We fit out rehabilitation clinics, each to its own rooms, patients and therapy software. We need a gait training exoskeleton: two powered legs, carried at the pelvis in a wheeled frame that a helper steers. People who cannot yet walk alone should practise steps in it, in the air or on the floor, with their weight partly or wholly borne.

Patients change several times a day, so one helper must set leg length and hip width by hand, without tools. Pelvis height is powered. The front must stay open, for the wearer to get in and for the therapist to reach the legs. Our software speaks CANopen to the drives, and the therapist's tablet uses 2.4 GHz radio.

Wearer and helper each need an emergency stop in reach. If power fails the legs must not drop. It must then be possible to free the wearer and let them down without the main battery. The machine works indoors on level floors and is wiped with disinfectant.

| Target | Limit |
|---|---|
| Wearer | 1.50 to 1.90 m, to 100 kg, hips 340 to 410 mm broad |
| Suspension and lift | 135 kg in all; to 950 N on seat or trunk belt, 400 N on the feet |
| Hip travel | 15° back to 90° forward |
| Knee travel | straight to 90° |
| Fastest stride | 2.5 s |
| Pelvis height | at least 300 mm of travel, within 30 s |
| Width, wheels in any position | at most 1,150 mm |
| Length, legs hanging | at most 1,300 mm |
| Mass | at most 95 kg |
| Session without mains | 60 min |
| Gaps that close as the pelvis moves | at least 25 mm (ISO 13854) |
| Volume | 60 a year |
| Cost to build | aim 15,000 euro |

The designer's answer:

**What a 100 kg wearer asks of the joints**

The wearer's leg weighs about 16 kg, centred 0.36 m from the hip. Held straight out it asks 16 × 9.81 × 0.36 = 57 N·m. With the machine's own leg I estimate 93 N·m at a middle length, and about 100 at the longest. At 30° forward that halves to 50 N·m. The model's stride lifts the thigh to 42°, but with the knee bent 49 to 67°. So the hip needs about 50 N·m continuously and 100 for short holds. A 2.5 s stride needs about 150°/s.

**What the lift sees**

The 135 kg weigh 1,325 N. Carriage and legs bring that to an estimated 1,700 N. The load hangs at the hip axis, 445 mm in front of the lift screw, so the guides must take a large tilting moment.

**Main choices**

| Question | Taken | Loses, and why |
|---|---|---|
| Joint drive | coaxial motor and strain wave gear | A linear actuator on a 50 mm crank has half its lever left at the ends of 120° of travel: 107 N·m / 25 mm = 4.3 kN |
| Ankle | sprung | The main bought parts of one drive weigh 0.96 kg. At the longest leg's ankle they add 10 N·m, and take the hip to about 110, over its peak |
| Lift screw | Tr20 × 2, self-locking | A 5 mm ball screw runs back with about 1.2 N·m at 1,700 N, so a brake alone would hold the wearer |
| Frame | welded steel tube | Bolted aluminium profile needs brackets at every joint, against the cost aim |

**A frame open in front**

Two base rails stand 790 mm apart. The front wheels are 340 mm ahead of the hip axis and the rear ones at least 547 mm behind it, so the wearer stays between them. Masts, lift, battery and control box are all behind the wearer. Every round frame tube is 38 mm in diameter and every bend has a 57 mm centreline radius, so one set of bending tools serves.

**Carriage and lift**

The carriage runs on one 20 mm rod a side, with two ball bushes on each, 119 mm apart. The wearer's 590 N·m, with about 100 for the moving parts, puts 690 / (2 × 0.119) = 2,900 N on each bush. They are rated at 4,000 N and align themselves.

A 1.2 N·m motor drives the screw through a 20 to 90 belt stage. At 85% for belts and gears and 20% for the screw this lifts 2,900 N. At 2,000 rpm the carriage rises 15 mm/s. It rests on the nut by two rollers and a load cell, so the screw takes hardly any bending, and the cell reports the weight borne. A handwheel on the screw's top lowers the wearer without power.

The rods stand 658 mm apart. With each one 9 mm further out, the bush housings would pass the handrails at 16 mm and not at 25. At the lift's upper stop the nut bracket stays 29 mm from the head beam and 49 under the rescue wheel; with beam and wheel 25 mm lower, 12 and 24 would be left.

A right- and left-hand screw moves both hip arms, 8 mm in all per turn of either handwheel.

**One drive, four times**

Hips and knees share one drive, which serves the cost aim: one set of parts and spares.

- Motor and gear: 0.75 N·m × 100 × 70% = 52 N·m rated, and 107 peak. 3,000 rpm gives 180°/s.
- Bearing: 400 N on one foot, 101 mm inboard, tilts the crossed roller bearing with 40 N·m. On its 52 mm pitch circle that makes about 1.6 kN, or 2 kN with the 400 N themselves, against 10.6 kN.
- Brake: 1.2 N·m × 100 = 120 N·m, so an unpowered leg stays up.
- Dowels: two of 6 mm, 41 mm apart, take those 120 N·m from each hip drive into its arm with 104 MPa of shear.
- Encoder: an absolute ring on the output gives the angle at power-up, without homing.

**Legs that fit from 1.50 to 1.90 m**

Steel rods slide in aluminium sleeves in 10 mm steps, held by wing screws. Hip to knee is 365 to 495 mm, and knee to foot plate 410 to 580. These wearers need roughly 368 to 466 and 428 to 542. At 107 N·m the thigh rod sees about 235 MPa at a countersink. That is close to the yield of 6061, so the rods are 42CrMo4.

Two springs, each preloaded to 233 N at 21.5 mm from the ankle's pin, hold the foot level up to 5 N·m.

**Materials and processes at 60 a year**

| Pieces | Material | Process, and what it asks |
|---|---|---|
| Frame | S235 | sawn, bent, notched, welded, powder coated; threads masked |
| Guide rods, width shafts | hardened shaft steel | hollow bar cut to length; no shoulders |
| Carriage plate, hip arms, back brackets | 6061 | laser-cut, then drilled in a jig or on the mill |
| Gear housings, joint brackets, hubs, ankles | 7075 | turned and milled; seats masked for painting |
| Output flanges, rotor shafts | 42CrMo4 | turned, then drilled or milled |
| Drive covers, belt hoods | PA12 | sintered powder; no mould to pay off |
| Control box | 5052 | laser-cut, bent |
| Side, knee and shin shells | 6061 | laser-cut, rolled |
| Straps, pads, sling | fabric | cut flat, sewn |

Gears, motors, bearings, brakes, output encoders, servo drives, jack, castors and buckles are bought.

**Power, stops and cables**

A 25.2 V, 12 Ah pack feeds the drives through two contactors. Stop buttons on the control box and on the wearer's pendant open both. The motors lose power and the brakes close, while the encoders stay alive. A release switch on the box connects a small reserve pack to two spring-return keys on the pendant, one a leg. One switch for all four brakes could drop a raised leg. With the keys, a leg comes free only while the helper who holds it presses its key, and the pendant's cord draws out to 1.5 m.

One cable a leg loops from box to carriage to hip drive, and a second runs on behind the thigh sleeve to the knee. The leg drives speak CANopen, the lift motor has a CAN drive, and the box has a 2.4 GHz antenna.

**Assembly and service**

1. Weld and coat the frame; fit castors, lift drive and control box.
2. Build the carriage on the bench with rods and head beam, lower it onto masts and nut, and clamp the rods.
3. Hang on the hip drives, then thighs, knee drives, shanks and feet.
4. Add cuffs, vest, sling and cables, and store the encoders' zero.

Each servo drive unplugs from outside its cover. The sling unbuckles for washing.

**Check against the brief**

| Target | Verdict |
|---|---|
| Wearer's size | met for legs and hips: lengths above; 307 to 453 mm between the hip pads; vest, cuffs and the 240 mm foot plates to be tested |
| Setting by hand | met: wing screws for the legs, and about 18 turns of a handwheel for the whole hip width, without tools |
| Wearer's 100 kg | to be tested: a straight leg at 30° asks about 50 N·m of the hip at rest, just under the rated 52; the stride's 42° with a bent knee is still to be worked out; a straight leg held out asks about 100, under the peak, so only briefly |
| 135 kg, 950 N, 400 N | to be tested: screw, motor and bushes hold, but the guide rods bend; see step 4 |
| Hip travel | met: −20 to 100° |
| Knee travel | missed with the hip extended: the joint turns from −5 to 100°, but the foot can reach the rear hoop, and the controller must prevent it; free to 90° with the thigh upright or forward; see step 3 |
| 2.5 s stride | met on speed: 180°/s against 150 |
| Pelvis height | met: 350 mm between the end switches, in about 24 s |
| Width | met: about 1,010 mm with both brake pedals outward, 862 rolling straight |
| Length | met: about 1,105 mm |
| Mass | to be weighed: budget 71 kg, but the pieces add up to an estimated 82 |
| 60 min session | to be tested: 302 Wh allows a mean of 300 W |
| Closing gaps | missed: unloaded, 25 mm from carriage to shelf, from nut flange to jack and where the bush housings and hip drives pass the handrails, and at the upper hard stop 29 from the nut bracket to the head beam and 49 under the rescue wheel; but under load the guide rods bend and, with ends taken as pinned, let the carriage's lower edge come to about 22 from the shelf and the jack; 2 where the nut bracket passes the end switches, 12 beside it and 5 behind the nut's flange to the screw guard, and both nuts close fully on their stops; see steps 1 and 4 |
| Stops and power failure | missed: a stop on the control box and one on the pendant; while the helper holds the pendant the wearer has none in reach, so a fixed one must be added on a hip arm, see step 5; the brakes hold 120 N·m against about 100 for a straight leg; release switch, release keys and handwheel need no main battery, and a leg comes free only while its own key is held |
| CANopen | met for the leg drives; to be tested for the lift's CAN drive |
| 2.4 GHz tablet | to be tested: the antenna is on the box, but the link to your tablet isn't shown |
| Disinfectant | to be tested on paint, pads and straps |
| 60 a year | met: no piece needs an injection mould or a casting die |
| Cost | not costed; quotes and shop hours must be added up before release; the shared drive, sprung ankles, hand settings, welded tube and mould-free covers serve it |

Weak spots that stay open:

- **Guide rods.** Each takes a couple of 345 N·m. At mid-span, with ends taken as pinned 999 mm apart, that tilts the carriage about 1°, and at the upper stop about 2.4°. The clamped ends reduce it, but by how much isn't worked out; see step 4.
- **Getting in.** The hip axis comes down to 777 mm, about 200 above a seated wearer's. The lift is no hoist from a wheelchair, so wearers who cannot stand are brought in with a patient hoist; see step 2.
- **Gait.** The pelvis stays at its set height, so the standing knee bends, by an estimated 25° at most. With passive ankles, hip and knee must lift higher to clear the toe. Can your therapists work with that?

**To be done next**

The model that follows has none of this yet, and all five hold up its release.

1. Work out a guard for the lift screw that keeps fingers from both nuts' stops, from the end switches and from its own gaps to the nut and its bracket. The present one is open in front, where the nut bracket runs, and a hand can reach in there over the carriage.
2. Try that the patient hoist clears the frame. Between the front castors' pads it has 718 mm.
3. Work out the knee's limit for every hip angle and pelvis height, at the worst leg length, and have the control box hold hip, knee and lift to it, whatever the therapy software asks. Is less than 90° with the hip extended enough for you?
4. Work out the guide rods' bending and stress with clamped ends, at every pelvis height. Thicken the rods if the carriage tilts too far, and set the shelf's front edge and the jack back until 25 mm are left under load.
5. Add a fixed emergency stop for the wearer on a hip arm, wired into both stop chains.

design.py (build123d, millimetres) builds the pieces and their assembly, and ends with product, the parts list, where each made piece names the folder of its shop programs. Its other words: bodies: what moves as one, the first standing still; joins: how the copies of a body hold; joints: a tree, each at 0 in the pose drawn; stops: copies that meet at the end of a range; couples: gears, screws, belts and cables; followers: pushed along until they touch; rolls: how it runs on the floor; springs: their two ends; cables: drawn only; order: each copy with the way it comes from, and how far; show: about six seconds of the product at work; along: threaded on before the wire is fixed; slings: cloth or cord fast to two bodies; carries: the load of its use; yearly: how many are made in a year; spec: the ratings, loads, sizes and flows of such a product; drives: what moves each axis; tools: tool points with their payload. Part 1 of 6:

FILE: design.py
"""Gait training exoskeleton: two powered legs on a pelvic carriage, in a wheeled tubular frame. The wearer faces -y."""

import math
from collections import defaultdict

from build123d import *


# Machined edges and the mouths of bores are broken 0.3. Screws in drives, links and carriage are set with thread locker.
PRESS = 0.04  # bushes are so much larger than their seats; seals and spring pins, some tenths larger when free, are drawn alike

# Sheet gauges
THIN, SHELF_T, SHEET, PLATE, THICK_PLATE, SHIN_ARM_T, SLAB, BRACKET_T = 1.52, 2.28, 3.04, 4.76, 6.35, 7.94, 9.53, 12.7
CLINCH_HOLE = {4: 5.4, 5: 6.4}  # for self-clinching nuts

# Frame
TUBE_D, TUBE_BEND = 38, 57
UPRIGHT_WALL, LIGHT_WALL, TUBE_WALL, MAST_WALL = 1.2, 1.5, 2, 2.5
RAIL_EDGE = 0.4  # ground off both ends of a base rail
NOTCH_TIP = 6  # a notched tube ends so far short of the other tube's axis
HALF_TRACK = 395
FRONT_Y, POST_Y, MAST_Y, CROSS_Y, UPRIGHT_Y, PUSH_Y, HOOP_Y, REAR_Y = -510, -310, 235, 325, 432, 450, 508, 515
CASTOR_H, WHEEL_D, WHEEL_W, TRAIL = 148, 110, 32, 38
CASTOR_PAD, CASTOR_HOLES = (72, 100), (52, 76)  # plate castor, holes 76 x 52
RAIL_Z = CASTOR_H + THICK_PLATE + TUBE_D / 2
STEP_Z, HAND_Z, PUSH_Z, MAST_TOP = 662, 885, 1343, 1495
PLUG_H = 14
SHELF_Y, JACK_LEDGE, SHELF_Z = 298, (48, 292), HAND_Z + TUBE_D / 2 + SHELF_T
FINGER_GAP = 25  # ISO 13854: between the carriage and the shelf or the jack
BEAM_Z, BEAM_H, BEAM_W, BEAM_WALL, BEAM_X, BEAM_PLUG = 1425, 100, 50, 1.5, 365, 56  # at the lift's upper stop the nut bracket stays 29 from the beam
BEAM_SCREW_X, BEAM_SCREW_Z = 356, (13, 87)
ROD_D, ROD_X, ROD_Z, ROD_TOP = 20, 329, 378, 1485  # the bush housings pass the handrails at 25
ROD_BORE, SHAFT_BORE = 10, 14  # hollow shafting for guide rods and width shafts
LEAD_IN, ROD_SCREW_Z = (0.5, 2), 30  # ground on the ends of rods and shafts; a set screw holds each rod in the beam
CLAMP_H, CLAMP_R, CLAMP_W, CLAMP_END, CLAMP_GAP, CLAMP_BLEND = 48, 23, 15, 305, 0.5, 5
CLAMP_PIN_D, CLAMP_PIN_L = 6, 12  # spring pin
CLAMP_SCREWS = [(x - HALF_TRACK, z) for x in (311.5, 366) for z in (-14, 14)]
BETWEEN_X, CLAMP_POCKET, CLAMP_RIB_X, CLAMP_RIB = -33, (18, 13), -42, (6, 21)  # from the mast's axis toward the rod
CLAMP_EAR, CLAMP_EAR_T, CAP_EAR_T, EAR_SCREWS = 34, 8, 5, [(y, z) for y in (-30, 30) for z in (-16, 16)]
ROD_COLLAR_D, ROD_COLLAR_H = 23, 10

# Pelvic carriage, about its middle on the rods
CARRIAGE_Z, CARRIAGE_H, CARRIAGE_X = 1165, 164, 350
LIFT = (-280, 80)  # the shortest leg reaches the floor, and the longest clears it
BALL_BUSH_D, BALL_BUSH_L, HOUSING_R, HOUSING_CORNER = 32, 45, 22, 12  # self-aligning ball bush 20 x 32 x 45; a load of 135 kg puts 2900 N on each
KEEPER = (14.5, 14.5)  # a screw whose washer holds the bush in
HOUSING_SCREWS = [(x, z) for x in (-16, 16) for z in (-62, 0, 62)]
PLATE_Y = MAST_Y + HOUSING_R
WIDTH_Y, SHAFT_D, SHAFT_Z, SHAFT_SEAT = 168, 20, 52, 18
BLOCK_X, BLOCK_T, BLOCK_H, BLOCK_NOSE, BLOCK_SCREW_Z = 275, 25, 154, 40, 50
END_COVER, END_COVER_X, END_COVER_HOLES = (52, 98), -5, (38, 84)
WIDTH_SCREW_D, WIDTH_LEAD, JOURNAL_D, BUSH_D, BUSH_FLANGE = 16, 4, 12, 16, 2  # Tr16 x 4
WIDTH_SHIM_D, WIDTH_SHIM_T, WIDTH_END_PLAY = 18, 1, 0.2  # the screw is measured against its bushes, and a shim chosen for each shoulder sets its end play
SLIDER_L, SLIDER_W, SLIDER_H, SLIDE_BUSH_D, NUT_D, NUT_L = 60, 52, 146, 26, 28, 32
ARM_T, ARM_Z, ARM_NOSE = 15.88, (-39, 11), 34
ARM_MIDDLE, ARM_SLOT, ARM_SLOT_Y = sum(ARM_Z) / 2, (102, 20), -20  # a lightening slot
PENDANT, PENDANT_Y, PENDANT_SCREWS = (120, 46, 26), 48, (-14, 14)  # in its clip on the right hip arm
ARM_SCREWS = [(y, z) for y in (-15, 15) for z in (-26, 26)]
BUFFER_T, WIDTH_IN = 22, 47  # at the widest, the drives pass the handrails at 25
HANDWHEEL_D, HANDWHEEL_T, HANDWHEEL_X, HANDWHEEL_HUB, DISH, HANDLE_R = 88, 26, 308, 4, 14, 27
BACK_Y, BACK_W, BACK_Z, BACK_TOP, BRACKET_TOP = 45, 310, 1170, 1622, 1600
BACK_SCREW_Z = (1200, 1300, 1400, 1580)
BELT_PLATE, BELT_SPACER, BELT_SCREWS = (168, 66), 12, [(x, z) for x in (-74, 74) for z in (1242, 1286)]
EAR_X, NECK_X, NECK_DIP, WEBBING_SLOT, WEBBING_SLOT_Z, SPARE_SLOT_X = 56, 30, 20, (44, 5), 1606, 75
CLIP_X = {"left leg": 130, "right leg": -130, "pendant": -170, "load cell": -70}  # on the carriage plate

# Lift drive on the shelf
JACK_W, JACK_D, JACK_H, JACK_NOSE, JACK_INPUT_Y, JACK_INPUT_Z, JACK_HOLES = 76, 62, 70, 40, 11, 42, (60, 50)
LIFT_SCREW_D, LIFT_LEAD, LIFT_NUT_D, LIFT_NUT_L, LIFT_FLANGE, LIFT_FLANGE_D, LIFT_FLATS = 20, 2, 32, 38, 10, 66, 54  # Tr20 x 2
NUT_Z, PLATE_TOP = SHELF_Z + JACK_H + FINGER_GAP + LIFT_FLANGE - LIFT[0], CARRIAGE_Z + CARRIAGE_H / 2
# The carriage rests on the nut's flange by a hardened washer, two rollers and a load cell: the nut can shift 2 and tilt 3 degrees
RACE_T, NUT_ROLLER_D, NUT_ROLLER_L, NUT_ROLLER_X, CELL_BORE, CELL_D, CELL_H, CELL_LEAD_Y = 2, 6, 8, 22, 36, 52, 12, -12
CELL_Z, CELL_SCREWS = RACE_T + NUT_ROLLER_D, [(0, -22), (0, 22)]
NUT_DOG_Y, NUT_PLAY = 9, 2  # two dog screws keep the nut in its bracket; within their play the load cell reads nothing, and the lift stops
NUT_BRACKET_W, NUT_BRACKET_TOP, NUT_LEG, NUT_LEG_T = 70, 35, 52, 14
NUT_SCREWS = [(x, z) for x in (-24, 24) for z in (-42, -12)]
RESCUE_D, RESCUE_SEAT = 80, 20  # a handwheel on the screw's top lowers the wearer without power
STOP_SLEEVE = 29  # pinned to the screw: it stops the nut, and holds the handwheel 49 clear of the nut bracket
GUARD_T, GUARD_X, GUARD_Y, GUARD_H, GUARD_SCREW_Z = 1.5, 47, (300, 363), 430, (-150, 0, 150)  # round screw and nut
COUNTER_X, COUNTER_Z, STAND_Y, STAND_T, STAND_W = 118, 990, 409, 40, 56
STAND_SEAT, STAND_LIP = 27.98, 2  # bearing 6001, 28 P7
STAND_SCREWS = [(x, y) for x in (-20, 20) for y in (9, 31)]
MOTOR_X, MOTOR_Z, MOTOR_Y, MOTOR_W, MOTOR_L, MOTOR_PILOT, MOTOR_HOLES = 215, 951, 440, 80, 105, 50, 62
MOTOR_FOOT, MOTOR_PLUG = [(x, 36) for x in (-30, 30)], 10
BELT_W, BELT_T, BELT_Y, JACK_BELT_Y = 15, 2.2, 472, 383  # HTD 5M
MOTOR_TEETH, WHEEL_TEETH, JACK_TEETH = 20, 90, 24
PULLEY_BORE, PULLEY_SCREW, FLAT_DEEP = 12, BELT_W / 2 + 7, 1  # each set screw bears on a flat
STAND_SLIDE, MOTOR_SLIDE = 3, 5  # each way in the shelf's slots, to fit and tighten the belts
# A hood is drawn round (x, height over the shelf, radius) circles, from its rear face forward
HOOD_WALL, PANE_T, PANE_SCREWS = 2, 3, [(-20, -18), (20, -18)]
MOTOR_HOOD, MOTOR_HOOD_Y, MOTOR_HOOD_FEET = [(COUNTER_X, COUNTER_Z - SHELF_Z, 80), (MOTOR_X + 18, 30, 30)], 490, [(28, 470), (273, 470)]
JACK_HOOD, JACK_HOOD_Y, JACK_HOOD_D, JACK_HOOD_FEET = [(0, JACK_INPUT_Z, 27), (COUNTER_X, COUNTER_Z - SHELF_Z, 28)], 407, 41, [(30, 415), (95, 358)]
MOTOR_CABLE_Y, RESISTOR_CABLE_Y = 379, 390  # on the shelf, under the jack's hood
SWITCH_X, POST_W = -52, 20
SWITCH_Z = [NUT_Z + z - SHELF_Z for z in (LIFT[0] - LIFT_FLANGE + 5, NUT_BRACKET_TOP + LIFT[1] - 5)]  # they see the nut bracket 5 before each stop
RESISTOR_X, RESISTOR_Y, RESISTOR_HOLES = 350, 440, (-42, 42)

# Control box on the shelf, about the middle of its floor
BOX_X, BOX_Y, BOX_W, BOX_D, BOX_H, BOX_BEND, BOX_PLAY = -192, 425, 180, 150, 132, 2, 0.7
BATTERY, BATTERY_Y = (130, 78, 72), -30
RESERVE, PACK_GAP = (72, 50, 18), 2  # the reserve pack lies on the battery, between two foam pads
TRAY_SCREWS = [(x, 4) for x in (-74, 74)]
STRAP_SCREWS = [(x, BATTERY_Y) for x in (-79, 79)]
COVER_SCREWS = [(x, y) for x in (-BOX_W / 2 - 13, BOX_W / 2 + 13) for y in (-50, 45)]
GLAND_PITCH, GLAND_Z, GLAND_NOTCH = 24, 119, 16.2
GLANDS = {name: GLAND_PITCH * k for k, name in enumerate(("pendant", "right leg", "left leg", "load cell", "resistor", "lift motor", "end switches"), -3)}
GLAND_X = list(GLANDS.values())
BOARD, BOARD_T, BOARD_Z, BOARD_HOLES, BOARD_STANDOFF = (170, 102), 2.4, 58, (162, 94), 8
PLUGS = {"right leg": (-60, 40), "left leg": (-25, 40), "lift motor": (10, 40), "resistor": (33, 42), "end switches": (55, 45), "load cell": (70, 45), "pendant": (66, -34), "stop button": (40, -34),
         "battery": (-77, -22), "main switch": (-79, 24), "charger": (-68, 24), "panel": (42, -45), "reserve": (68, -45), "antenna": (77, 24)}  # on the controller board
PACK_PLUG, PACK_PLUG_LAP, PACK_POLES, PACK_LEAD_D, PACK_PIN_D = (16, 35, 48), 14, 16, 6, 4  # two-pole battery connector of the SB 50 size
DRIVE_PLUGS, PLUG_PEGS = ("right leg", "left leg", "lift motor"), [(-13.7, -3), (13.7, -3)]  # Mega-Fit 2 x 4
PANEL_Z, ROCKER_X, SOCKET_X, STOP_Y, ANTENNA = 119, -70, -42, 20, (66, -5)
RESET_X, RELEASE_X, BUTTON_D, BUTTON_DEEP = 22, 58, 16, 28

# Legs: y runs up the link and z outward from the leg's plane
LEG_X, HIP_Y, HIP_Z = 227, -120, 1052
THIGH, SHANK = 425, 540
THIGH_SETTING, SHANK_SETTING = (-60, 70), (-160, 10)
HIP_RANGE, KNEE_RANGE, ANKLE_RANGE = (-20, 100), (-5, 100), 20
POSE = {"left": (-16, 12), "right": (20, -3)}  # flexion of hip and knee
SWIVEL = {"left": -130, "right": -105}
HUB_D, HUB_Z, HUB_FACE, HUB_BLOCK, HUB_BLOCK_W, HUB_BLOCK_T = 72, -15, -1, (44, 92), 42, 31
HUB_PCD, DOWEL_R = 32, 19.5
STOP_R, STOP_W, STOP_H, STOP_ARC, STOP_SLOT_W = 30.5, 6, 6, 20, 6.5  # a lug of the bracket in an arc slot of the hub
HIP_STOP, KNEE_STOP = (90, HIP_RANGE), (270, KNEE_RANGE)  # where on the hub the slot lies, and what it allows
SPIGOT_D, SPIGOT_TOP, SET_SCREW_AT = 26, 48, 72
SLEEVE_D, SLEEVE_NUT_D, SLEEVE_BORE, LEG_ROD_D, LEG_ROD_BORE = 28, 32, 20, 19.8, 12
THIGH_SLEEVE, THIGH_NUT, THIGH_LOCK, THIGH_ROD = 290, 240, 270, 160  # distances below the hip
SHANK_SLEEVE, SHANK_NUT, SHANK_LOCK, SHANK_ROD = 325, 215, 228, 211  # distances below the knee
SEAM, SEAM_W = 32, 1.1
DOG_D, DOG_L, SHORT_DOG_L, CONE_L = 4, 3, 1.5, 2.5  # points of M6 screws: dogs as ISO 4028, a 90 degree cone as ISO 4027
KEYWAY_W, KEYWAY_DEEP, INDEX_PITCH, INDEX_D, INDEX_SINK, CUFF_SHIFT = 4.2, 2.5, 10, 4.1, 9, 20
CUFF_KEY_W, CUFF_KEY_L, CUFF_KEY_SUNK = 5, 56, 2.5  # parallel key 5 x 5 x 56, DIN 6885 A
# Two parallel keys 6 x 6 x 18, DIN 6885 A, stand through the thigh sleeve's wall under its collar, and slide in the rod. They take the cuffs' twist, 46 N m at most, with 120 MPa
SLIDE_KEY_W, SLIDE_KEY_L, SLIDE_KEY_AT, SLIDE_KEY_PLAY = 6, 18, 248.5, 0.06
COLLAR_BORE, COLLAR_TOP = SLEEVE_D + 0.1, THIGH_NUT - 2
SOCKET_DEEP, SOCKET_PIN, SPRING_PIN_D = 30, 15, 5
KNEE_SOCKET, KNEE_SOCKET_W, KNEE_CUFF = (38, 75), 30, 53
HIP_PLATE_W, HIP_PLATE_H, HIP_LEDGE, HIP_EDGE_HOLE = 62, 126, (30, 10, 12), 100
HIP_SCREWS = [(-19, 86), (19, 86), (-19, 112), (12, 112)]  # rearward and up: each bracket fits only on its own side
HIP_DOWELS, HIP_DOWEL_D, HIP_DOWEL_L = [(-17, 99), (24, 99)], 6, 24
HIP_DOWEL_FIT, HIP_DOWEL_SLIP = HIP_DOWEL_D - 0.02, HIP_DOWEL_D + 0.02  # reamed: tight in the arm, and free in the bracket
ANKLE_W, ANKLE_T, ANKLE_TOP, ANKLE_BOTTOM, ANKLE_PIN_D, ANKLE_PIN_L = 65, 34, 54, 14, 10, 32
ANKLE_BUSH_D, ANKLE_BUSH_L, THRUST_D, THRUST_T = 12, 9, 18, 1  # a flanged bush in each cheek, 24 apart
STIRRUP_HEAD, STIRRUP_T, STIRRUP_EYE, SHOULDER, SHOULDER_END, STIRRUP_W, STIRRUP_BEND = 68, 14, 10, 3, 30, 76, 10
ANKLE_ROOF = SHOULDER_END * math.sin(math.radians(ANKLE_RANGE)) + SHOULDER * math.cos(math.radians(ANKLE_RANGE))
# Each ankle spring, 21 N/mm, is caught at 233 N on a plunger, so the foot stays level up to 5 N m and meets its stop at 9.
# The plungers and their nuts stand outside the shank sleeve, and rise beside it at the shortest setting
SPRING_X, SPRING_D, SPRING_WIRE, SPRING_L, SPRING_FREE, SPRING_COILS = 21.5, 17, 2.7, 44, 55, 8.75
SPRING_SEAT_D, SPRING_SEAT_T = 16, 1.5  # a washer on each plunger
PLUNGER_L, PLUNGER_HEAD, PLUNGER_FLANGE, PLUNGER_STROKE = 55, 2.75, 11.8, 9  # ISO 7380-2 M5 x 55
FOOT_IN, FOOT_DROP, FOOT_W, TOE, HEEL, HEEL_SOLE_T, SOLE_T = 88, 30, 110, 185, 55, 4, 10
FOOT_SCREWS, SINK_DEEP = [(x, y) for x in (-35, 35) for y in (-22, 22)], 0.8  # countersunk M4, let in below the face
TOE_STRAP_Y, WING_Y, STRAP_SCREW_X, TOE_SCREW_Y = -120, -2, 40, 18

# Joint drive, the same at hips and knees
RING_D, RING_T, RING_PCD = 84, 10, 74
SEAL_D, SEAL_OD, SEAL_W = 45, 52, 4
ROLLER_D, ROLLER_OD, ROLLER_Z, ROLLER_W, ROLLER_PITCH, ROLLER = 40, 65, 8, 10, 52, 3.8  # crossed roller bearing 40 x 65 x 10
NIP, SHIM_T = 0.03, 0.2  # each ring of the output bearing is measured, and gets the shim that clamps it so tight
END_FLOAT = 0.4  # of the rotor's rear bearing; the front one is bonded and clamped, and alone locates the shaft
CODE_D, CODE_BORE, CODE_H, READER_D, READER_Z, READER_GAP, READER_SCREW_X = 57, 52, 13, 6, 28.5, 0.5, 7.5  # absolute encoder on the output
PILOT_D, BOSS_D, BOSS_PCD, BOSS_Z, BOSS_T, WASHER_T = 16, 32, 24, 21, 4.3, 1.9  # high-torque strain wave set, size 20
SPLINE_D, SPLINE_PCD, SPLINE_W, SPLINE_Z, WAVE_BORE, WAVE_H = 70, 62, 7.5, BOSS_Z + 21.3, 9, 12.2
WAVE_TOP = SPLINE_Z + WAVE_H
GEAR_TOP, FLANGE_Z, FLANGE_T, TIE_PCD = 47, 21, 4, 77
STATOR_D, STATOR_BORE, STATOR_Z, STACK, WINDING, ROTOR_BORE = 70, 51, 63, 10, 5, 40  # frameless motor 70 x 10
FRONT_BEARING, FRONT_BEARING_Z, REAR_BEARING, REAR_BEARING_Z = (12, 21, 5), 56.5, (8, 16, 5), 83  # 6801 and 688
MOTOR_TOP, END_TOP, BELL_FLOOR, SPINDLE_D, SPINDLE_FLAT, MAGNET_Z = 81, 85.5, 65, 10, 4.2, 87.5
BRAKE_D, BRAKE_H, BRAKE_BORE, BRAKE_PCD, BRAKE_TOP, BRAKE_GAP = 56, 14.5, 22, 46, 88.5, 0.15
KEY_Z, END_FLOOR, ENCODER_D, ENCODER_PCD, ENCODER_Z = 48.5, 90.5, 70, 64, 92
CABLE_Z, LEAD_BUSH_D, LEAD_BUSH_L, GEAR_FLAT, MOTOR_FLAT = 59.7, 5.5, 4.5, 40, 38
SHROUD_W, SHROUD_R, SHROUD_TOP, SHROUD_WALL, SHROUD_HOLES = 104, 26, 76, 2.5, 78
CAP_D, CAP_Z, CAP_TOP, CAP_RIM = 92, 70, 98, 2.5
SERVO_Z, SERVO_HOLES, PLUG_X, PLUG_Y = 42, [(23, -14), (-23, 14)], 30, 9
DOCK, DOCK_HOLES, DOCK_PLUG, BLADE = (24, 18, 9), (18, 10), 6, (12, 8, 9)  # the servo's socket on the gear housing, and the blade that goes into it

# Cuffs and vest: rings are (half width, half depth, corner radius) over the strap.
# Soft goods are drawn as even bands, without their drape and stitching
STRAP_T, SHELL_T, CUFF_PAD_T, WEBBING_T, WEBBING_W = 3, 3, 6, 1.5, 38
BINDING_T, BINDING_W = 0.5, 5  # tape folded round the cut edges
CUFF_FACE, CUFF_CLAMP_H, CUFF_CLAMP_R, CUFF_SPACER_D = 22, 36, 20, 8
CUFF_SCREWS = [(y, z) for y in (-12, 12) for z in (-7, 7)]
KNEE_SCREWS = [(y, side * z) for y, z in ((-10, 6), (10, 10)) for side in (-1, 1)]  # forward and along the leg: on the other leg's bracket the cuff would face backward
THIGH_RING, THIGH_CUFF, THIGH_CLAMP, THIGH_STRAP_W = (80, 89, 62), 190, 162, 85
THIGH_SHELL_W, THIGH_WING_W = 120, 76
KNEE_RING, KNEE_STRAP_W, KNEE_SHELL_W = (70, 72, 54), 82, 76
SHIN_RING, SHIN_CUFF, SHIN_IN, SHIN_FRONT, SHIN_STRAP_W = (62, 62, 42), 140, 95, 59, 85
SHIN_SCREWS, SHIN_KNOB, SHIN_STEP, SHIN_PINS, SHIN_PIN_L = [(13, 8.5), (-13, -8.5)], -7, 12, [(-11, -17), (-11, 17)], 12
LOOP_W, LOOP_L, LOOP_WIRE = 10, 90, 2.5
TIES, CABLE_D = (110, 212), 8
BELT_RING, BELT_Z, VEST_BELT_W, BELT_PAD_Z, BELT_PAD_W = (183, 150, 95), 1264, 96, 1240, 120
BACK_PAD_T, BACK_PAD_Z, BACK_PAD_W, BACK_PAD_H, BACK_PAD_R = 10, 1390, BACK_W + 6, 420, 24
VEST_BACK = BACK_Y - SHEET - BACK_PAD_T
SHOULDER_X, SHOULDER_Z, SHOULDER_R, SHOULDER_W, SHOULDER_T, CHEST_Y, CHEST_Z = 124, 1560, 120, 64, 8, -204, 1345
BUCKLE_Z, BUCKLE_W, BUCKLE_T, BUCKLE_SOCKET, BUCKLE_PLUG, BUCKLE_BAR = 1425, 43.5, 8.5, 41, 22, 4  # side-release buckle for 38 mm webbing
KEEPER_W, KEEPER_AT = 50, (30, 72)  # degrees up the shoulder
SEAM_L, PLY = 1.5 * WEBBING_W, 0.2  # sewn plies are drawn a little apart
# The wearer sits astride a padded sling, right under the hip axis. It hangs on a strap through both groins and on another under the buttocks.
# Each strap's two ends have an adjuster, which sets the seat's height at any hip width, and a buckle, so that the whole comes off to be washed
SLING_T, SLING_R, SLING_NECK_W, SLING_SEAT_W, SLING_FLARE = 5, 60, 60, 190, (50, 100)
SLING_BAR, SLING_LEAN, SLING_DROP = (46, 53), 28, 114  # the straps hang from bars so far beside and above the hip axis, and lean apart
GROIN_SLOPE, SEAT_SLOPE, SLING_BEND, GROIN_TAIL_X, SEAT_TAIL_X = 36, 52, 24, 20, 56
SLING_PLATE_W, SLING_SCREWS, SLING_SLOT, SLING_BAR_W, SLING_LOOP_R, SLING_LOOP_L = 64, [(0, 84), (0, 102)], (44, 5), 8, 5.7, 61
HIP_PAD, HIP_PAD_T = (64, 50), 6

# Metric coarse threads: pitch, core hole, clearance hole
PITCH = {2.5: 0.45, 3: 0.5, 4: 0.7, 5: 0.8, 6: 1, 8: 1.25}
CORE = {2.5: 2.05, 3: 2.5, 4: 3.3, 5: 4.2, 6: 5, 8: 6.8}
CLEAR = {2.5: 2.9, 3: 3.4, 4: 4.5, 5: 5.5, 6: 6.6, 8: 9}
SINK_D = {4: 9, 6: 13.4}  # heads of ISO 10642

X, Y, Z = Vector(1, 0, 0), Vector(0, 1, 0), Vector(0, 0, 1)
UP, DOWN = (Align.CENTER, Align.CENTER, Align.MIN), (Align.CENTER, Align.CENTER, Align.MAX)


def facing(origin, way, x=None):
    """A place whose z axis points that way."""
    return Location(Plane(origin, x_dir=x, z_dir=way))


def polar(radius, angle):
    return radius * math.cos(math.radians(angle)), radius * math.sin(math.radians(angle))


def bolt_circle(pcd, count, start=0):
    return [polar(pcd / 2, start + 360 * k / count) for k in range(count)]


def grid(across, along):
    return [(x * across / 2, y * along / 2) for x in (-1, 1) for y in (-1, 1)]


def on_top(points, z):
    return [Pos(x, y, z) for x, y in points]


def beneath(points, z):
    return [facing((x, y, z), -Z) for x, y in points]


def bore(d, depth):
    Cylinder(d / 2, depth, align=DOWN, mode=Mode.SUBTRACT)


def tapped(d, depth):
    """A blind thread, drilled three pitches deeper."""
    bore(d, depth)
    bore(CORE[d], depth + 3 * PITCH[d])


def turned(*profile, mode=Mode.ADD):
    """Revolves (diameter, z) corners about z."""
    with BuildSketch(Plane.XZ) as section:
        Polygon(*[(d / 2, z) for d, z in profile], align=None)
    revolve(section.sketch, Axis.Z, mode=mode)


def rounded_outline(*corners, plane=Plane.XY):
    """A polygon of (x, y) or (x, y, radius) corners."""
    with BuildSketch(plane) as outline:
        Polygon(*[c[:2] for c in corners], align=None)
        for x, y, radius in (c for c in corners if len(c) == 3):
            fillet(outline.vertices().sort_by_distance((x, y, 0))[0], radius)
    return outline.sketch


# A strip bent along a path. A path is (start, heading, steps) on the strip's right-hand face, and the thickness lies to its left.
# A step is (length, 0) or (radius, degrees to the left).
def cornered(*corners):
    """The path through (x, y), (x, y, radius), ..., (x, y)."""
    legs = [Vector(*b[:2]) - Vector(*a[:2]) for a, b in zip(corners, corners[1:])]
    ways = [math.degrees(math.atan2(leg.Y, leg.X)) for leg in legs]
    turns = [(b - a + 180) % 360 - 180 for a, b in zip(ways, ways[1:])]
    cuts = [0, *(c[2] * math.tan(math.radians(abs(turn) / 2)) for c, turn in zip(corners[1:], turns)), 0]
    steps = []
    for k, leg in enumerate(legs):
        steps += [(leg.length - cuts[k] - cuts[k + 1], 0)] + ([(corners[k + 1][2], turns[k])] if k < len(turns) else [])
    return corners[0], ways[0], [step for step in steps if step[0] > 1e-6]


def advance(point, heading, size, turn, share=1):
    if not turn:
        return point + Vector(*polar(size * share, heading)), heading
    chord = 2 * size * math.sin(math.radians(abs(turn) * share / 2))
    return point + Vector(*polar(chord, heading + turn * share / 2)), heading + turn * share


def round_about(ring, inset, start, end):
    """The path along a ring. Its flats and corners count 0 to 8: 0.5 is the middle of the +x flat, 2.5 of the +y flat."""
    half_x, half_y, radius = (size - inset for size in ring)
    sides = [(2 * (half_y - radius), 0), (radius, 90), (2 * (half_x - radius), 0), (radius, 90)]
    point, heading, steps = Vector(half_x, radius - half_y), 90, []
    for k in range(math.floor(start % 8) + 1):
        point, heading = advance(point, heading, *sides[k % 4], min(start % 8 - k, 1))
    for k in range(math.floor(start), math.ceil(end)):
        (size, turn), share = sides[k % 4], min(end, k + 1) - max(start, k)
        steps.append((size, turn * share) if turn else (size * share, 0))
    return (point.X, point.Y), heading, steps


def stations(path, inset=0):
    """Start, middle and end of each step, so far to the left of the path."""
    point, heading, found = Vector(*path[0]), path[1], []
    for step in path[2]:
        poses = [advance(point, heading, *step, share) for share in (0, 0.5, 1)]
        found.append([p + Vector(*polar(inset, h + 90)) for p, h in poses])
        point, heading = poses[2]
    return found


def beside(path, inset, longer):
    """A path so far to the left of another, and so much longer at each end."""
    point, heading = Vector(*path[0]) + Vector(*polar(inset, path[1] + 90)), path[1]
    steps = [(size - inset * math.copysign(1, turn), turn) if turn else (size, 0) for size, turn in path[2]]
    for k in (0, -1):
        size, turn = steps[k]
        share = longer / (size * math.radians(abs(turn)) if turn else size)
        point, heading = advance(point, heading, size, turn, -share * (k == 0))
        steps[k] = (size, turn * (1 + share)) if turn else (size * (1 + share), 0)
    return (point.X, point.Y), heading, steps


def strip(path, thick, width, corner=0, mode=Mode.ADD):
    """Extrudes the bent section both ways along z, and rounds the four corners."""
    faces = stations(path), stations(path, thick)
    with BuildSketch() as section:
        with BuildLine():
            for face in faces:
                for (_, turn), (a, middle, b) in zip(path[2], face):
                    ThreePointArc(a, middle, b) if turn else Line(a, b)
            ends = [Line(faces[0][k][k], faces[1][k][k]) @ 0.5 for k in (0, -1)]
        make_face()
    with BuildPart() as band:
        extrude(section.sketch, width / 2, both=True)
        for end, inward in zip(ends, (path[1], path[1] + sum(turn for _, turn in path[2]) + 180)) if corner else ():
            with BuildSketch(Plane(end, x_dir=(*polar(1, inward), 0), z_dir=(*polar(1, inward - 90), 0))):
                with Locations((-1, 0)):
                    Rectangle(corner + 1, width + 2, align=(Align.MIN, Align.CENTER))
                RectangleRounded(3 * corner, width + 0.02, corner, align=(Align.MIN, Align.CENTER), mode=Mode.SUBTRACT)
            extrude(amount=thick + corner / 3, both=True, mode=Mode.SUBTRACT)
    add(band.part, mode=mode)


# ---------------------------------------------------------------- frame
HANDRAIL = [(0, 0, NOTCH_TIP), (0, 0, STEP_Z - RAIL_Z), (0, FRONT_Y - POST_Y, STEP_Z - RAIL_Z), (0, FRONT_Y - POST_Y, HAND_Z - RAIL_Z), (0, MAST_Y - POST_Y - NOTCH_TIP, HAND_Z - RAIL_Z)]
RAIL = [(0, 0, 0), (0, 0, REAR_Y - FRONT_Y)]
MAST, UPRIGHT, CROSS_TUBE = ([(0, 0, NOTCH_TIP), (0, 0, end)] for end in (MAST_TOP - RAIL_Z, HAND_Z - RAIL_Z - NOTCH_TIP, 2 * HALF_TRACK - NOTCH_TIP))
HOOP, PUSH_BAR = ([(-HALF_TRACK, NOTCH_TIP, 0), (-HALF_TRACK, y - MAST_Y, 0), (HALF_TRACK, y - MAST_Y, 0), (HALF_TRACK, NOTCH_TIP, 0)] for y in (HOOP_Y, PUSH_Y))
MAST_PIN = (TUBE_D / 2, 0, ROD_Z + CLAMP_H / 2 - RAIL_Z)
# Each notch is (a point on the other tube's axis, that axis)
MAST_NOTCHES = [((0, 0, 0), Y)]
UPRIGHT_NOTCHES = [((0, 0, z), Y) for z in (0, HAND_Z - RAIL_Z)]
CROSS_NOTCHES = [((0, 0, z), Y) for z in (0, 2 * HALF_TRACK)]
HANDRAIL_NOTCHES = [((0, 0, 0), Y), ((0, MAST_Y - POST_Y, HAND_Z - RAIL_Z), Z)]
HOOP_NOTCHES = [((x, 0, 0), Z) for x in (-HALF_TRACK, HALF_TRACK)]


def frame_tube(corners, wall, notches=()):
    with BuildPart() as tube:
        with BuildLine() as centre:
            FilletPolyline(*corners, radius=TUBE_BEND) if len(corners) > 2 else Line(*corners)
        with BuildSketch(Plane(corners[0], z_dir=Vector(corners[1]) - Vector(corners[0]))):
            Circle(TUBE_D / 2)
            Circle(TUBE_D / 2 - wall, mode=Mode.SUBTRACT)
        sweep(path=centre.line)
        for point, axis in notches:
            with Locations(facing(point, axis)):
                Cylinder(TUBE_D / 2, 2 * TUBE_D, mode=Mode.SUBTRACT)
    return tube.part


def make_base_rail():
    with BuildPart() as rail:
        add(frame_tube(RAIL, TUBE_WALL))
        chamfer(rail.edges().filter_by(GeomType.CIRCLE).group_by(SortBy.RADIUS)[-1], RAIL_EDGE)
    return rail.part


def make_mast():
    with BuildPart() as mast:
        add(frame_tube(MAST, MAST_WALL, MAST_NOTCHES))
        with Locations(facing(MAST_PIN, X)):  # for the rod clamp's pin
            bore(CLAMP_PIN_D, TUBE_D / 2)
    return mast.part


def make_rear_upright():
    return frame_tube(UPRIGHT, UPRIGHT_WALL, UPRIGHT_NOTCHES)


def make_cross_tube():
    return frame_tube(CROSS_TUBE, TUBE_WALL, CROSS_NOTCHES)


def make_handrail():
    return frame_tube(HANDRAIL, LIGHT_WALL, HANDRAIL_NOTCHES)


def make_rear_hoop():
    return frame_tube(HOOP, LIGHT_WALL, HOOP_NOTCHES)


def make_push_bar():
    return frame_tube(PUSH_BAR, LIGHT_WALL, HOOP_NOTCHES)


RAIL_CAP_D, MAST_PLUG_D = (TUBE_D - 2 * wall - 0.3 for wall in (TUBE_WALL, MAST_WALL))


def make_rail_cap():
    with BuildPart() as cap:
        Cylinder(RAIL_CAP_D / 2, SHEET, align=UP)
    return cap.part


MAST_PLUG = [(0, 0), (MAST_PLUG_D - 1.6, 0), (MAST_PLUG_D, 0.8), (MAST_PLUG_D, PLUG_H), (0, PLUG_H)]


def make_mast_plug():
    with BuildPart() as plug:
        turned(*MAST_PLUG)
        Hole(8 / 2)
    return plug.part


def make_castor_pad():
    with BuildPart() as pad:
        with BuildSketch():
            RectangleRounded(*CASTOR_PAD, 6)
        extrude(amount=THICK_PLATE)
        with Locations(grid(*CASTOR_HOLES)):
            Hole(6 / 2)
    return pad.part


def shifted(points, x, y):
    return [(x + u, y + v) for u, v in points]


JACK_SCREWS = shifted(grid(*JACK_HOLES), 0, CROSS_Y)
STAND_SLOTS, MOTOR_SLOTS = shifted(STAND_SCREWS, COUNTER_X, STAND_Y), shifted(MOTOR_FOOT, MOTOR_X, MOTOR_Y)
RESISTOR_SCREWS = [(RESISTOR_X, RESISTOR_Y + y) for y in RESISTOR_HOLES]
SHELF_NUTS = shifted(TRAY_SCREWS + STRAP_SCREWS + COVER_SCREWS, BOX_X, BOX_Y) + RESISTOR_SCREWS + MOTOR_HOOD_FEET + JACK_HOOD_FEET


def make_shelf():
    half, ledge = JACK_LEDGE
    with BuildPart() as shelf:
        extrude(rounded_outline((-HALF_TRACK, SHELF_Y, 5), (-half - 14, SHELF_Y, 10), (-half, ledge, 10), (half, ledge, 10), (half + 14, SHELF_Y, 10), (HALF_TRACK, SHELF_Y, 5),
                                (HALF_TRACK, HOOP_Y, TUBE_BEND), (-HALF_TRACK, HOOP_Y, TUBE_BEND)), SHELF_T)
        with BuildSketch():
            with Locations((-338, 415)):
                with GridLocations(22, 1, 3, 1):
                    SlotOverall(120, 11, rotation=90)
            with Locations((BOX_X, BOX_Y)):  # lightening windows
                RectangleRounded(116, 128, 12)
            with Locations((MOTOR_X, MOTOR_Y - 45)):
                RectangleRounded(76, 76, 12)
            with Locations((-28, 450)):
                RectangleRounded(80, 70, 12)
            with Locations((318, 366)):
                RectangleRounded(104, 36, 12)
            with Locations((303, 439)):
                RectangleRounded(36, 82, 12)
            with Locations((-190, CROSS_Y), (190, CROSS_Y)):  # welded through to the cross tube
                SlotOverall(160, 22)
            with Locations((SWITCH_X - POST_W / 2, CROSS_Y)):
                Rectangle(POST_W + 0.3, POST_W + 0.3)
            with Locations(STAND_SLOTS):
                SlotCenterToCenter(2 * STAND_SLIDE, CLEAR[6])
            with Locations(MOTOR_SLOTS):
                SlotCenterToCenter(2 * MOTOR_SLIDE, CLEAR[5])
        extrude(amount=SHELF_T, mode=Mode.SUBTRACT)
        with Locations(JACK_SCREWS):
            Hole(CLEAR[6] / 2)
        with Locations(SHELF_NUTS):
            Hole(CLINCH_HOLE[4] / 2)
    return shelf.part


def make_switch_post():
    """Square tube that stands through the shelf on the cross tube; z = 0 on the shelf."""
    with BuildPart() as post:
        with BuildSketch(Plane.XY.offset(-SHELF_T)):
            RectangleRounded(POST_W, POST_W, 1)
            Rectangle(POST_W - 2 * LIGHT_WALL, POST_W - 2 * LIGHT_WALL, mode=Mode.SUBTRACT)
        extrude(amount=SHELF_T + SWITCH_Z[1] + 14)
        with Locations([facing((0, 0, z), X) for z in SWITCH_Z]):
            Hole(8.4 / 2)
        with Locations([facing((0, POST_W / 2, JACK_H + GUARD_H / 2 + z), Y) for z in GUARD_SCREW_Z]):
            bore(2.8, LIGHT_WALL)
    return post.part


def make_head_beam():
    with BuildPart() as beam:
        with BuildSketch(Plane.YZ):
            with Locations((0, BEAM_H / 2)):
                RectangleRounded(BEAM_W, BEAM_H, 1)
                Rectangle(BEAM_W - 2 * BEAM_WALL, BEAM_H - 2 * BEAM_WALL, mode=Mode.SUBTRACT)
        extrude(amount=BEAM_X, both=True)
        with Locations(beneath([(-ROD_X, 0), (ROD_X, 0)], 0)):
            bore(ROD_D + 1, BEAM_WALL)
        for x in (-BEAM_SCREW_X, BEAM_SCREW_X):
            with Locations(facing((x, -BEAM_W / 2, BEAM_SCREW_Z[0]), -Y), *[facing((x, BEAM_W / 2, z), Y) for z in BEAM_SCREW_Z]):
                bore(CLEAR[5], BEAM_WALL)
        with Locations([facing((x, BEAM_W / 2, ROD_SCREW_Z), Y) for x in (-ROD_X, ROD_X)]):
            bore(CLEAR[6], BEAM_WALL)
    return beam.part


def make_beam_end():
    """About the mast's axis. Its tenon goes into the beam and takes the guide rod."""
    root, room = BEAM_X - HALF_TRACK, BEAM_WALL + 0.2
    with BuildPart() as end:
        with BuildSketch():
            Circle(BEAM_W / 2)
            Rectangle(-root, BEAM_W, align=(Align.MAX, Align.CENTER))
        extrude(amount=BEAM_H)
        tenon = BEAM_W / 2 - room
        with BuildSketch(Plane.XY.offset(room)):
            with Locations((root, 0)):
                Rectangle(BEAM_PLUG, 2 * tenon, align=(Align.MAX, Align.CENTER))
        extrude(amount=BEAM_H - 2 * room)
        chamfer(end.edges().filter_by(Axis.Z).group_by(Axis.X)[0], 1)
        with Locations(facing((0, 0, 0), -Z)):
            bore(TUBE_D + 0.4, MAST_TOP - BEAM_Z)
        with Locations(facing((ROD_X - HALF_TRACK, 0, 0), -Z)):
            bore(ROD_D, ROD_TOP - BEAM_Z)
        with Locations((0, 0, BEAM_H)):
            bore(15, 9)
            bore(CLEAR[8], BEAM_H / 2)
        with Locations([facing((BEAM_SCREW_X - HALF_TRACK, side * tenon, z), side * Y) for side in (-1, 1) for z in BEAM_SCREW_Z]):
            tapped(5, 12)
        with Locations([facing((ROD_X - HALF_TRACK, side * tenon, ROD_SCREW_Z), side * Y) for side in (-1, 1)]):
            bore(6, tenon)
        with BuildSketch(Plane.YZ.offset(root - BEAM_PLUG)):  # lightening
            with Locations((0, 79)):
                RectangleRounded(38, 30, 8.5)
        extrude(amount=BEAM_PLUG - 15, mode=Mode.SUBTRACT)
        with Locations(facing((BETWEEN_X, 0, 0), -Z)):
            bore(16, BEAM_H - 10)
    return end.part


def shafting(d, inside, low, high):
    deep, long = LEAD_IN
    return [(inside, low), (d - 2 * deep, low), (d, low + long), (d, high - long), (d - 2 * deep, high), (inside, high)]


GUIDE_ROD = shafting(ROD_D, ROD_BORE, 0, ROD_TOP - ROD_Z)


def make_guide_rod():
    with BuildPart() as rod:
        turned(*GUIDE_ROD)
    return rod.part


def clamp_ears(thick):
    """A ring round the mast, with an ear in front and one behind."""
    with BuildSketch() as ring:
        Circle(CLAMP_R)
        Rectangle(2 * (CLAMP_GAP + thick), 2 * CLAMP_EAR)
        fillet(ring.vertices().filter_by_position(Axis.Y, -CLAMP_R, CLAMP_R), CLAMP_BLEND)
    return ring.sketch


def rod_clamp(side, hole):
    """One half of the clamp that ties a guide rod to its mast, about the mast's axis."""
    ears = clamp_ears(CLAMP_EAR_T)
    with BuildPart() as half:
        with BuildSketch() as plan:
            add(ears)
            Rectangle(HALF_TRACK - CLAMP_END, 2 * CLAMP_W, align=(Align.MAX, Align.CENTER))
            with Locations((CLAMP_RIB_X, 0)):
                Rectangle(CLAMP_RIB[0], 2 * CLAMP_RIB[1])
            chamfer(plan.vertices().group_by(Axis.X)[0], 1)
            fillet([v for v in plan.vertices() if math.isclose(abs(v.Y), CLAMP_W) and v.X > ROD_X - HALF_TRACK], CLAMP_BLEND)
            Circle(TUBE_D / 2, mode=Mode.SUBTRACT)
            with Locations((ROD_X - HALF_TRACK, 0)):
                Circle(ROD_D / 2, mode=Mode.SUBTRACT)
            with Locations((BETWEEN_X, 0)):
                SlotOverall(*CLAMP_POCKET, mode=Mode.SUBTRACT)
        extrude(amount=CLAMP_H / 2, both=True)
        split(bisect_by=Plane((0, side * CLAMP_GAP, 0), z_dir=side * Y))
        split(bisect_by=Plane((-CLAMP_GAP, 0, 0), z_dir=-X))
        with Locations([facing((x, side * CLAMP_W, z), side * Y) for x, z in CLAMP_SCREWS]):
            bore(hole, CLAMP_W)
        with Locations([facing((-CLAMP_GAP, y, z), X) for y, z in EAR_SCREWS]):
            bore(4, CLAMP_EAR_T)
    return half.part


def make_front_rod_clamp():
    return rod_clamp(-1, CLEAR[5])


def make_rear_rod_clamp():
    return rod_clamp(1, 5)


CAP_SCREW_SEATS = [facing((CLAMP_GAP + CAP_EAR_T, y, z), X) for y, z in EAR_SCREWS]


def make_clamp_cap():
    """Draws both halves of a rod clamp to the mast; a pin keeps it from turning."""
    ears = clamp_ears(CAP_EAR_T)
    with BuildPart() as cap:
        extrude(ears, CLAMP_H / 2, both=True)
        Hole(TUBE_D / 2)
        split(bisect_by=Plane((CLAMP_GAP, 0, 0), z_dir=X))
        with Locations(CAP_SCREW_SEATS):
            bore(CLEAR[4], CAP_EAR_T)
        with Locations(facing((CLAMP_R, 0, 0), X)):
            bore(CLAMP_PIN_D, CLAMP_R)
    return cap.part


# ---------------------------------------------------------------- carriage
BRACKET_X = LEG_X - ARM_T - SLIDER_L - WIDTH_IN  # the back brackets stop the sliders
WIDTH_OUT = BLOCK_X - BUFFER_T - LEG_X
REACH, BRACKET_FIT = PLATE_Y - WIDTH_Y, SHAFT_D + 0.03
BACK_SCREWS = [(side * (BRACKET_X - BRACKET_T / 2), z) for side in (-1, 1) for z in BACK_SCREW_Z]
END_COVER_SCREWS = shifted(grid(*END_COVER_HOLES), END_COVER_X, 0)


def make_carriage_plate():
    """Upright in the product: its y is the height, and its z points forward."""
    with BuildPart() as plate:
        with BuildSketch():
            RectangleRounded(2 * CARRIAGE_X, CARRIAGE_H, 3)
            with Locations((-189, 0), (189, 0)):
                RectangleRounded(146, 92, 15, mode=Mode.SUBTRACT)
            with Locations((0, -22)):
                RectangleRounded(156, 70, 15, mode=Mode.SUBTRACT)
        extrude(amount=SLAB)
        for side in (-1, 1):
            with Locations(shifted(HOUSING_SCREWS, side * ROD_X, 0)):
                Hole(CLEAR[5] / 2)
            with Locations([(side * x, z) for x in (BLOCK_X + BLOCK_T / 2, BRACKET_X - BRACKET_T / 2) for z in (-BLOCK_SCREW_Z, 0, BLOCK_SCREW_Z)]):
                Hole(CLEAR[6] / 2)
        with Locations([facing((x, CARRIAGE_H / 2, SLAB / 2), Y) for x in CLIP_X.values()]):
            tapped(4, 9)
        with Locations(beneath(shifted(NUT_SCREWS, 0, CARRIAGE_H / 2), 0)):
            CounterSinkHole(CLEAR[6] / 2, SINK_D[6] / 2, SLAB + 1, 90)
    return plate.part


def make_bush_housing():
    with BuildPart() as housing:
        with BuildSketch():
            Rectangle(2 * HOUSING_R, 2 * HOUSING_R)
        extrude(amount=CARRIAGE_H / 2, both=True)
        fillet(housing.edges().filter_by(Axis.Z).group_by(Axis.Y)[0], HOUSING_CORNER)
        Hole(BALL_BUSH_D / 2 - 2)
        with Locations([facing((0, 0, side * CARRIAGE_H / 2), side * Z) for side in (-1, 1)]):
            bore(BALL_BUSH_D, BALL_BUSH_L)
        with Locations([facing((*KEEPER, side * CARRIAGE_H / 2), side * Z) for side in (-1, 1)]):
            tapped(4, 8.5)
        with Locations([facing((x, HOUSING_R, z), Y) for x, z in HOUSING_SCREWS]):
            tapped(5, 8.5)
    return housing.part


def make_end_block():
    """About the width screw: x points rearward, z from the inner face outward."""
    top = BLOCK_H / 2
    with BuildPart() as block:
        extrude(rounded_outline((REACH, top), (0, top, 30), (-BLOCK_NOSE, top - 22, 22), (-BLOCK_NOSE, 22 - top, 22), (0, -top, 30), (REACH, -top)), BLOCK_T, dir=Z)
        Hole(BUSH_D / 2)
        with Locations(beneath([(0, -SHAFT_Z), (0, SHAFT_Z)], 0)):
            bore(SHAFT_D, SHAFT_SEAT)
        with BuildSketch(Plane.XY.offset(BLOCK_T)):
            with Locations((44, 0)):
                RectangleRounded(42, 124, 8)
        extrude(amount=3 - BLOCK_T, mode=Mode.SUBTRACT)
        with BuildSketch():  # lightening
            with Locations((-8, -24), (-8, 24)):
                RectangleRounded(50, 22, 7)
        extrude(amount=BLOCK_T - 5, mode=Mode.SUBTRACT)
        with Locations([facing((REACH, y, BLOCK_T / 2), X) for y in (-BLOCK_SCREW_Z, 0, BLOCK_SCREW_Z)]):
            tapped(6, 14)
        with Locations(on_top(END_COVER_SCREWS, BLOCK_T)):
            tapped(4, 8.5)
    return block.part


def make_end_cover():
    """Over the width screw's bush, behind each handwheel."""
    with BuildPart() as cover:
        with BuildSketch():
            with Locations((END_COVER_X, 0)):
                RectangleRounded(*END_COVER, 4)
        extrude(amount=SHEET)
        Hole(JOURNAL_D / 2 + 0.5)
        with Locations(END_COVER_SCREWS):
            Hole(CLEAR[4] / 2)
    return cover.part


WIDTH_SHAFT = shafting(SHAFT_D, SHAFT_BORE, -BLOCK_X - SHAFT_SEAT, BLOCK_X + SHAFT_SEAT)


def make_width_shaft():
    with BuildPart() as shaft:
        turned(*WIDTH_SHAFT)
    return shaft.part


def make_slider():
    """About the width screw: x points rearward, z from the arm's face inward."""
    with BuildPart() as slider:
        with BuildSketch():
            RectangleRounded(SLIDER_W, SLIDER_H, 24)
        extrude(amount=SLIDER_L)
        Hole(WIDTH_SCREW_D / 2 + 1)
        with Locations((0, -SHAFT_Z), (0, SHAFT_Z)):
            Hole(SLIDE_BUSH_D / 2)
        with Locations(facing((0, 0, 0), -Z)):
            bore(NUT_D, NUT_L)
        with Locations(beneath(ARM_SCREWS, 0)):
            tapped(8, 17)
        with Locations(facing((-SLIDER_W / 2, 0, NUT_L / 2), -X)):  # set screw against the nut's turning
            bore(6, SLIDER_W / 2)
        with BuildSketch(Plane.XY.offset(SLIDER_L)):
            RectangleRounded(SLIDER_W - 8, 68, 10)
        extrude(amount=NUT_L + 4 - SLIDER_L, mode=Mode.SUBTRACT)
    return slider.part


def make_hip_arm():
    """About the width screw: x points rearward and y up."""
    nose, top, (low, high) = HIP_Y - WIDTH_Y - ARM_NOSE, SLIDER_H / 2, ARM_Z
    with BuildPart() as arm:
        extrude(rounded_outline((SLIDER_W / 2, -top, 14), (SLIDER_W / 2, top, 14), (-30, top, 20), (-150, high, 60), (nose, high, 12), (nose, low, 12), (-130, low, 60), (-30, -top, 20)), ARM_T, dir=Z)
        with Locations((0, -SHAFT_Z), (0, SHAFT_Z)):
            Hole(SHAFT_D / 2 + 1)
        Hole(WIDTH_SCREW_D / 2 + 1)
        with Locations(ARM_SCREWS):
            Hole(CLEAR[8] / 2)
        with Locations((HIP_Y - WIDTH_Y, HIP_Z - CARRIAGE_Z)):
            with Locations(HIP_SCREWS + SLING_SCREWS):
                Hole(6 / 2)
            with Locations(HIP_DOWELS):
                Hole(HIP_DOWEL_FIT / 2)
        with Locations([(PENDANT_Y - WIDTH_Y, ARM_MIDDLE + z) for z in PENDANT_SCREWS]):
            Hole(4 / 2)
        with BuildSketch():
            with Locations((ARM_SLOT_Y - WIDTH_Y, ARM_MIDDLE)):
                SlotOverall(*ARM_SLOT)
            with Locations((-75, -5)):
                Circle(28)
        extrude(amount=ARM_T, mode=Mode.SUBTRACT)
    return arm.part


HANDWHEEL = [(JOURNAL_D, -HANDWHEEL_HUB), (26, -HANDWHEEL_HUB), (26, 0), (HANDWHEEL_D - 4, 0), (HANDWHEEL_D, 2), (HANDWHEEL_D, HANDWHEEL_T - 2), (HANDWHEEL_D - 4, HANDWHEEL_T), (JOURNAL_D, HANDWHEEL_T)]

def make_handwheel():
    with BuildPart() as wheel:
        turned(*HANDWHEEL)
        with BuildSketch(Plane.XY.offset(HANDWHEEL_T)) as dish:  # finger hollows round a sunk middle
            Circle(HANDLE_R + 2)
            with PolarLocations(HANDLE_R, 8):
                Circle(9)
            fillet(dish.vertices(), 3)
        extrude(amount=-DISH, mode=Mode.SUBTRACT)
        with Locations((HANDLE_R, 0)):
            Hole(5 / 2)
        with Locations(facing((0, -HANDWHEEL_D / 2, 6), -Y)):  # set screw on the screw's flat
            bore(6, HANDWHEEL_D / 2)
            bore(7, 25)
    return wheel.part


def make_back_bracket():
    """About the width screw: x points rearward and y up. It fits on both width shafts, which with the carriage plate make a stiff triangle."""
    front, top, horn = BACK_Y - WIDTH_Y, BLOCK_H / 2, BRACKET_TOP - CARRIAGE_Z
    with BuildPart() as bracket:
        extrude(rounded_outline((REACH, -top), (REACH, top), (20, top, 20), (front + 32, 250, 60), (front + 17, horn, 8), (front, horn), (front, BACK_Z - CARRIAGE_Z), (-25, -top, 20)), BRACKET_T, dir=Z)
        extrude(rounded_outline((front + 20, 14, 8), (-14, 84, 8), (front + 20, 226, 8)), BRACKET_T, dir=Z, mode=Mode.SUBTRACT)
        extrude(rounded_outline((front + 33, 0, 8), (-24, -SHAFT_Z, 8), (-24, SHAFT_Z, 8)), BRACKET_T, dir=Z, mode=Mode.SUBTRACT)
        with BuildSketch():
            with Locations((45, 0)):
                RectangleRounded(44, 112, 10)
        extrude(amount=BRACKET_T, mode=Mode.SUBTRACT)
        Hole(WIDTH_SCREW_D / 2 + 1)
        with Locations((0, -SHAFT_Z), (0, SHAFT_Z)):
            Hole(BRACKET_FIT / 2)
        with Locations([facing((REACH, y, BRACKET_T / 2), X) for y in (-BLOCK_SCREW_Z, 0, BLOCK_SCREW_Z)]):
            tapped(6, 14)
        with Locations([facing((front, z - CARRIAGE_Z, BRACKET_T / 2), -X) for z in BACK_SCREW_Z]):
            tapped(5, 11)
    return bracket.part


def make_back_plate():
    """Each ear has two slots for its shoulder strap."""
    top = BACK_TOP - BACK_Z
    half = [(BACK_W / 2, 0, 20), (BACK_W / 2, top, 10), (EAR_X, top, 10), (NECK_X, top - NECK_DIP, 10)]
    with BuildPart() as plate:
        extrude(rounded_outline(*half, *[(-x, y, r) for x, y, r in reversed(half)]), SHEET)
        with BuildSketch():
            with Locations([(side * x, WEBBING_SLOT_Z - BACK_Z) for side in (-1, 1) for x in (SHOULDER_X, SPARE_SLOT_X)]):
                SlotOverall(*WEBBING_SLOT)
            with Locations((0, top / 2 - 20)):  # vents
                with GridLocations(1, 60, 1, 6):
                    SlotOverall(126, 42)
                with GridLocations(2 * 127, 120, 2, 3):
                    SlotOverall(100, 26, rotation=90)
        extrude(amount=SHEET, mode=Mode.SUBTRACT)
        with Locations(shifted(BACK_SCREWS + BELT_SCREWS, 0, -BACK_Z)):
            Hole(CLEAR[5] / 2)
    return plate.part


def make_belt_plate():
    """Clamps the belt, which holds the trunk upright, to the back plate."""
    with BuildPart() as plate:
        with BuildSketch():
            RectangleRounded(*BELT_PLATE, 10)
        extrude(amount=THIN)
        with Locations(shifted(BELT_SCREWS, 0, -BELT_Z)):
            Hole(CLEAR[5] / 2)
    return plate.part


# ---------------------------------------------------------------- lift drive and control box
def nut_dogs(x):
    return [facing((side * x, NUT_DOG_Y, -LIFT_FLANGE / 2), side * X) for side in (-1, 1)]


def make_nut_bracket():
    """About the lift screw, with z = 0 on the nut's flange. It reaches over the carriage plate, and its cheeks keep the nut from turning."""
    face, top, low, high = PLATE_Y - CROSS_Y, PLATE_TOP - NUT_Z, -LIFT_FLANGE, NUT_BRACKET_TOP
    front = face - NUT_LEG_T
    side_view = rounded_outline((front, top - NUT_LEG), (face, top - NUT_LEG), (face, low - 16, 10), (-38, low, 10), (30, low), (30, high, 4), (-42, high, 10), (front, -6, 10), plane=Plane.YZ)
    with BuildPart() as bracket:
        extrude(side_view, NUT_BRACKET_W / 2, both=True)
        with BuildSketch(Plane.XY.offset(CELL_Z + CELL_H)):
            with Locations((0, -LIFT_FLANGE_D / 2 - 2.5)):
                RectangleRounded(LIFT_FLATS + 0.6, 100, 14, align=(Align.CENTER, Align.MIN))
        extrude(amount=-high, mode=Mode.SUBTRACT)
        Hole(CELL_BORE / 2 + 0.5)
        with Locations(on_top(CELL_SCREWS, high)):
            Hole(CLEAR[4] / 2)
        with Locations(facing((-NUT_BRACKET_W / 2, CELL_LEAD_Y, CELL_Z + CELL_H / 2), -X)):  # for the load cell's lead
            bore(6, NUT_BRACKET_W / 2)
        with Locations(*nut_dogs(NUT_BRACKET_W / 2), *[facing((x, face, top + z), Y) for x, z in NUT_SCREWS]):
            bore(6, NUT_LEG_T)
    return bracket.part


GUARD = cornered((SWITCH_X - POST_W, CROSS_Y + POST_W / 2), (-GUARD_X, CROSS_Y + POST_W / 2, 3 * GUARD_T), (-GUARD_X, GUARD_Y[1], 2 * GUARD_T), (GUARD_X, GUARD_Y[1], 2 * GUARD_T), (GUARD_X, GUARD_Y[0]))
GUARD_SCREWS = [facing((SWITCH_X - POST_W / 2, CROSS_Y + POST_W / 2 + GUARD_T, z), Y) for z in GUARD_SCREW_Z]


def make_screw_guard():
    """Keeps the helper's hands from the screw, and from between nut and jack, but not yet in front, where the nut bracket runs."""
    with BuildPart() as guard:
        strip(GUARD, GUARD_T, GUARD_H, 5)
        with Locations(GUARD_SCREWS):
            bore(4, GUARD_T)
    return guard.part


def make_bearing_stand():
    """About the countershaft, with two bearings 6001."""
    foot = SHELF_Z - COUNTER_Z
    with BuildPart() as stand:
        extrude(rounded_outline((-STAND_W / 2, foot), (STAND_W / 2, foot), (STAND_W / 2, 22, 20), (-STAND_W / 2, 22, 20)), STAND_T)
        Hole(12)
        with Locations(Pos(0, 0, STAND_T)):
            bore(STAND_SEAT, STAND_T - STAND_LIP)
        with Locations([facing((x, foot, z), -Y) for x, z in STAND_SCREWS]):
            tapped(6, 14)
        with Locations(on_top(PANE_SCREWS, STAND_T)):
            tapped(4, 8)
        with BuildSketch(Plane.XY.offset(STAND_LIP)):  # its floor shuts the hood's slot
            with Locations((0, -43)):
                RectangleRounded(42, 38, 9)
        extrude(amount=STAND_T, mode=Mode.SUBTRACT)
    return stand.part


FORE, AFT = JACK_BELT_Y - 10 - STAND_Y, BELT_Y + 10 - STAND_Y
COUNTERSHAFT = [(0, FORE), (11, FORE), (12, FORE + 0.5), (12, STAND_LIP + 8), (16, STAND_LIP + 8), (16, STAND_T - 8), (12, STAND_T - 8), (12, AFT - 0.5), (11, AFT), (0, AFT)]


def flats(*places):
    """For the set screws of pulleys, so far along z."""
    with Locations([(0, PULLEY_BORE / 2, z) for z in places]):
        Box(PULLEY_BORE, 2 * FLAT_DEEP, 8, mode=Mode.SUBTRACT)


def make_countershaft():
    with BuildPart() as shaft:
        turned(*COUNTERSHAFT)
        flats(JACK_BELT_Y + PULLEY_SCREW - STAND_Y, BELT_Y - PULLEY_SCREW - STAND_Y)
    return shaft.part


MOTOR_BRACKET = cornered((0, MOTOR_Z + MOTOR_W / 2 - SHELF_Z), (0, 0, 2 * SHEET), (46, 0))


def make_motor_bracket():
    """x points rearward from the motor's face and y up from the shelf."""
    with BuildPart() as bracket:
        strip(MOTOR_BRACKET, SHEET, MOTOR_W, 6)
        with Locations(facing((SHEET, MOTOR_Z - SHELF_Z, 0), X)):
            bore(MOTOR_PILOT + 0.4, SHEET)
            with Locations(grid(MOTOR_HOLES, MOTOR_HOLES)):
                bore(CLEAR[5], SHEET)
        with Locations([facing((y, SHEET, x), Y) for x, y in MOTOR_FOOT]):
            bore(CLINCH_HOLE[5], SHEET)
    return bracket.part


def hood_outline(circles, grow):
    """Round the circles and down to the shelf."""
    with BuildSketch() as outline:
        for x, height, radius in circles:
            with Locations((x, height)):
                Circle(radius + grow)
                Rectangle(2 * (radius + grow), height, align=(Align.CENTER, Align.MAX))
        make_hull()
        split(bisect_by=Plane.XZ, keep=Keep.BOTTOM)
    return outline.sketch
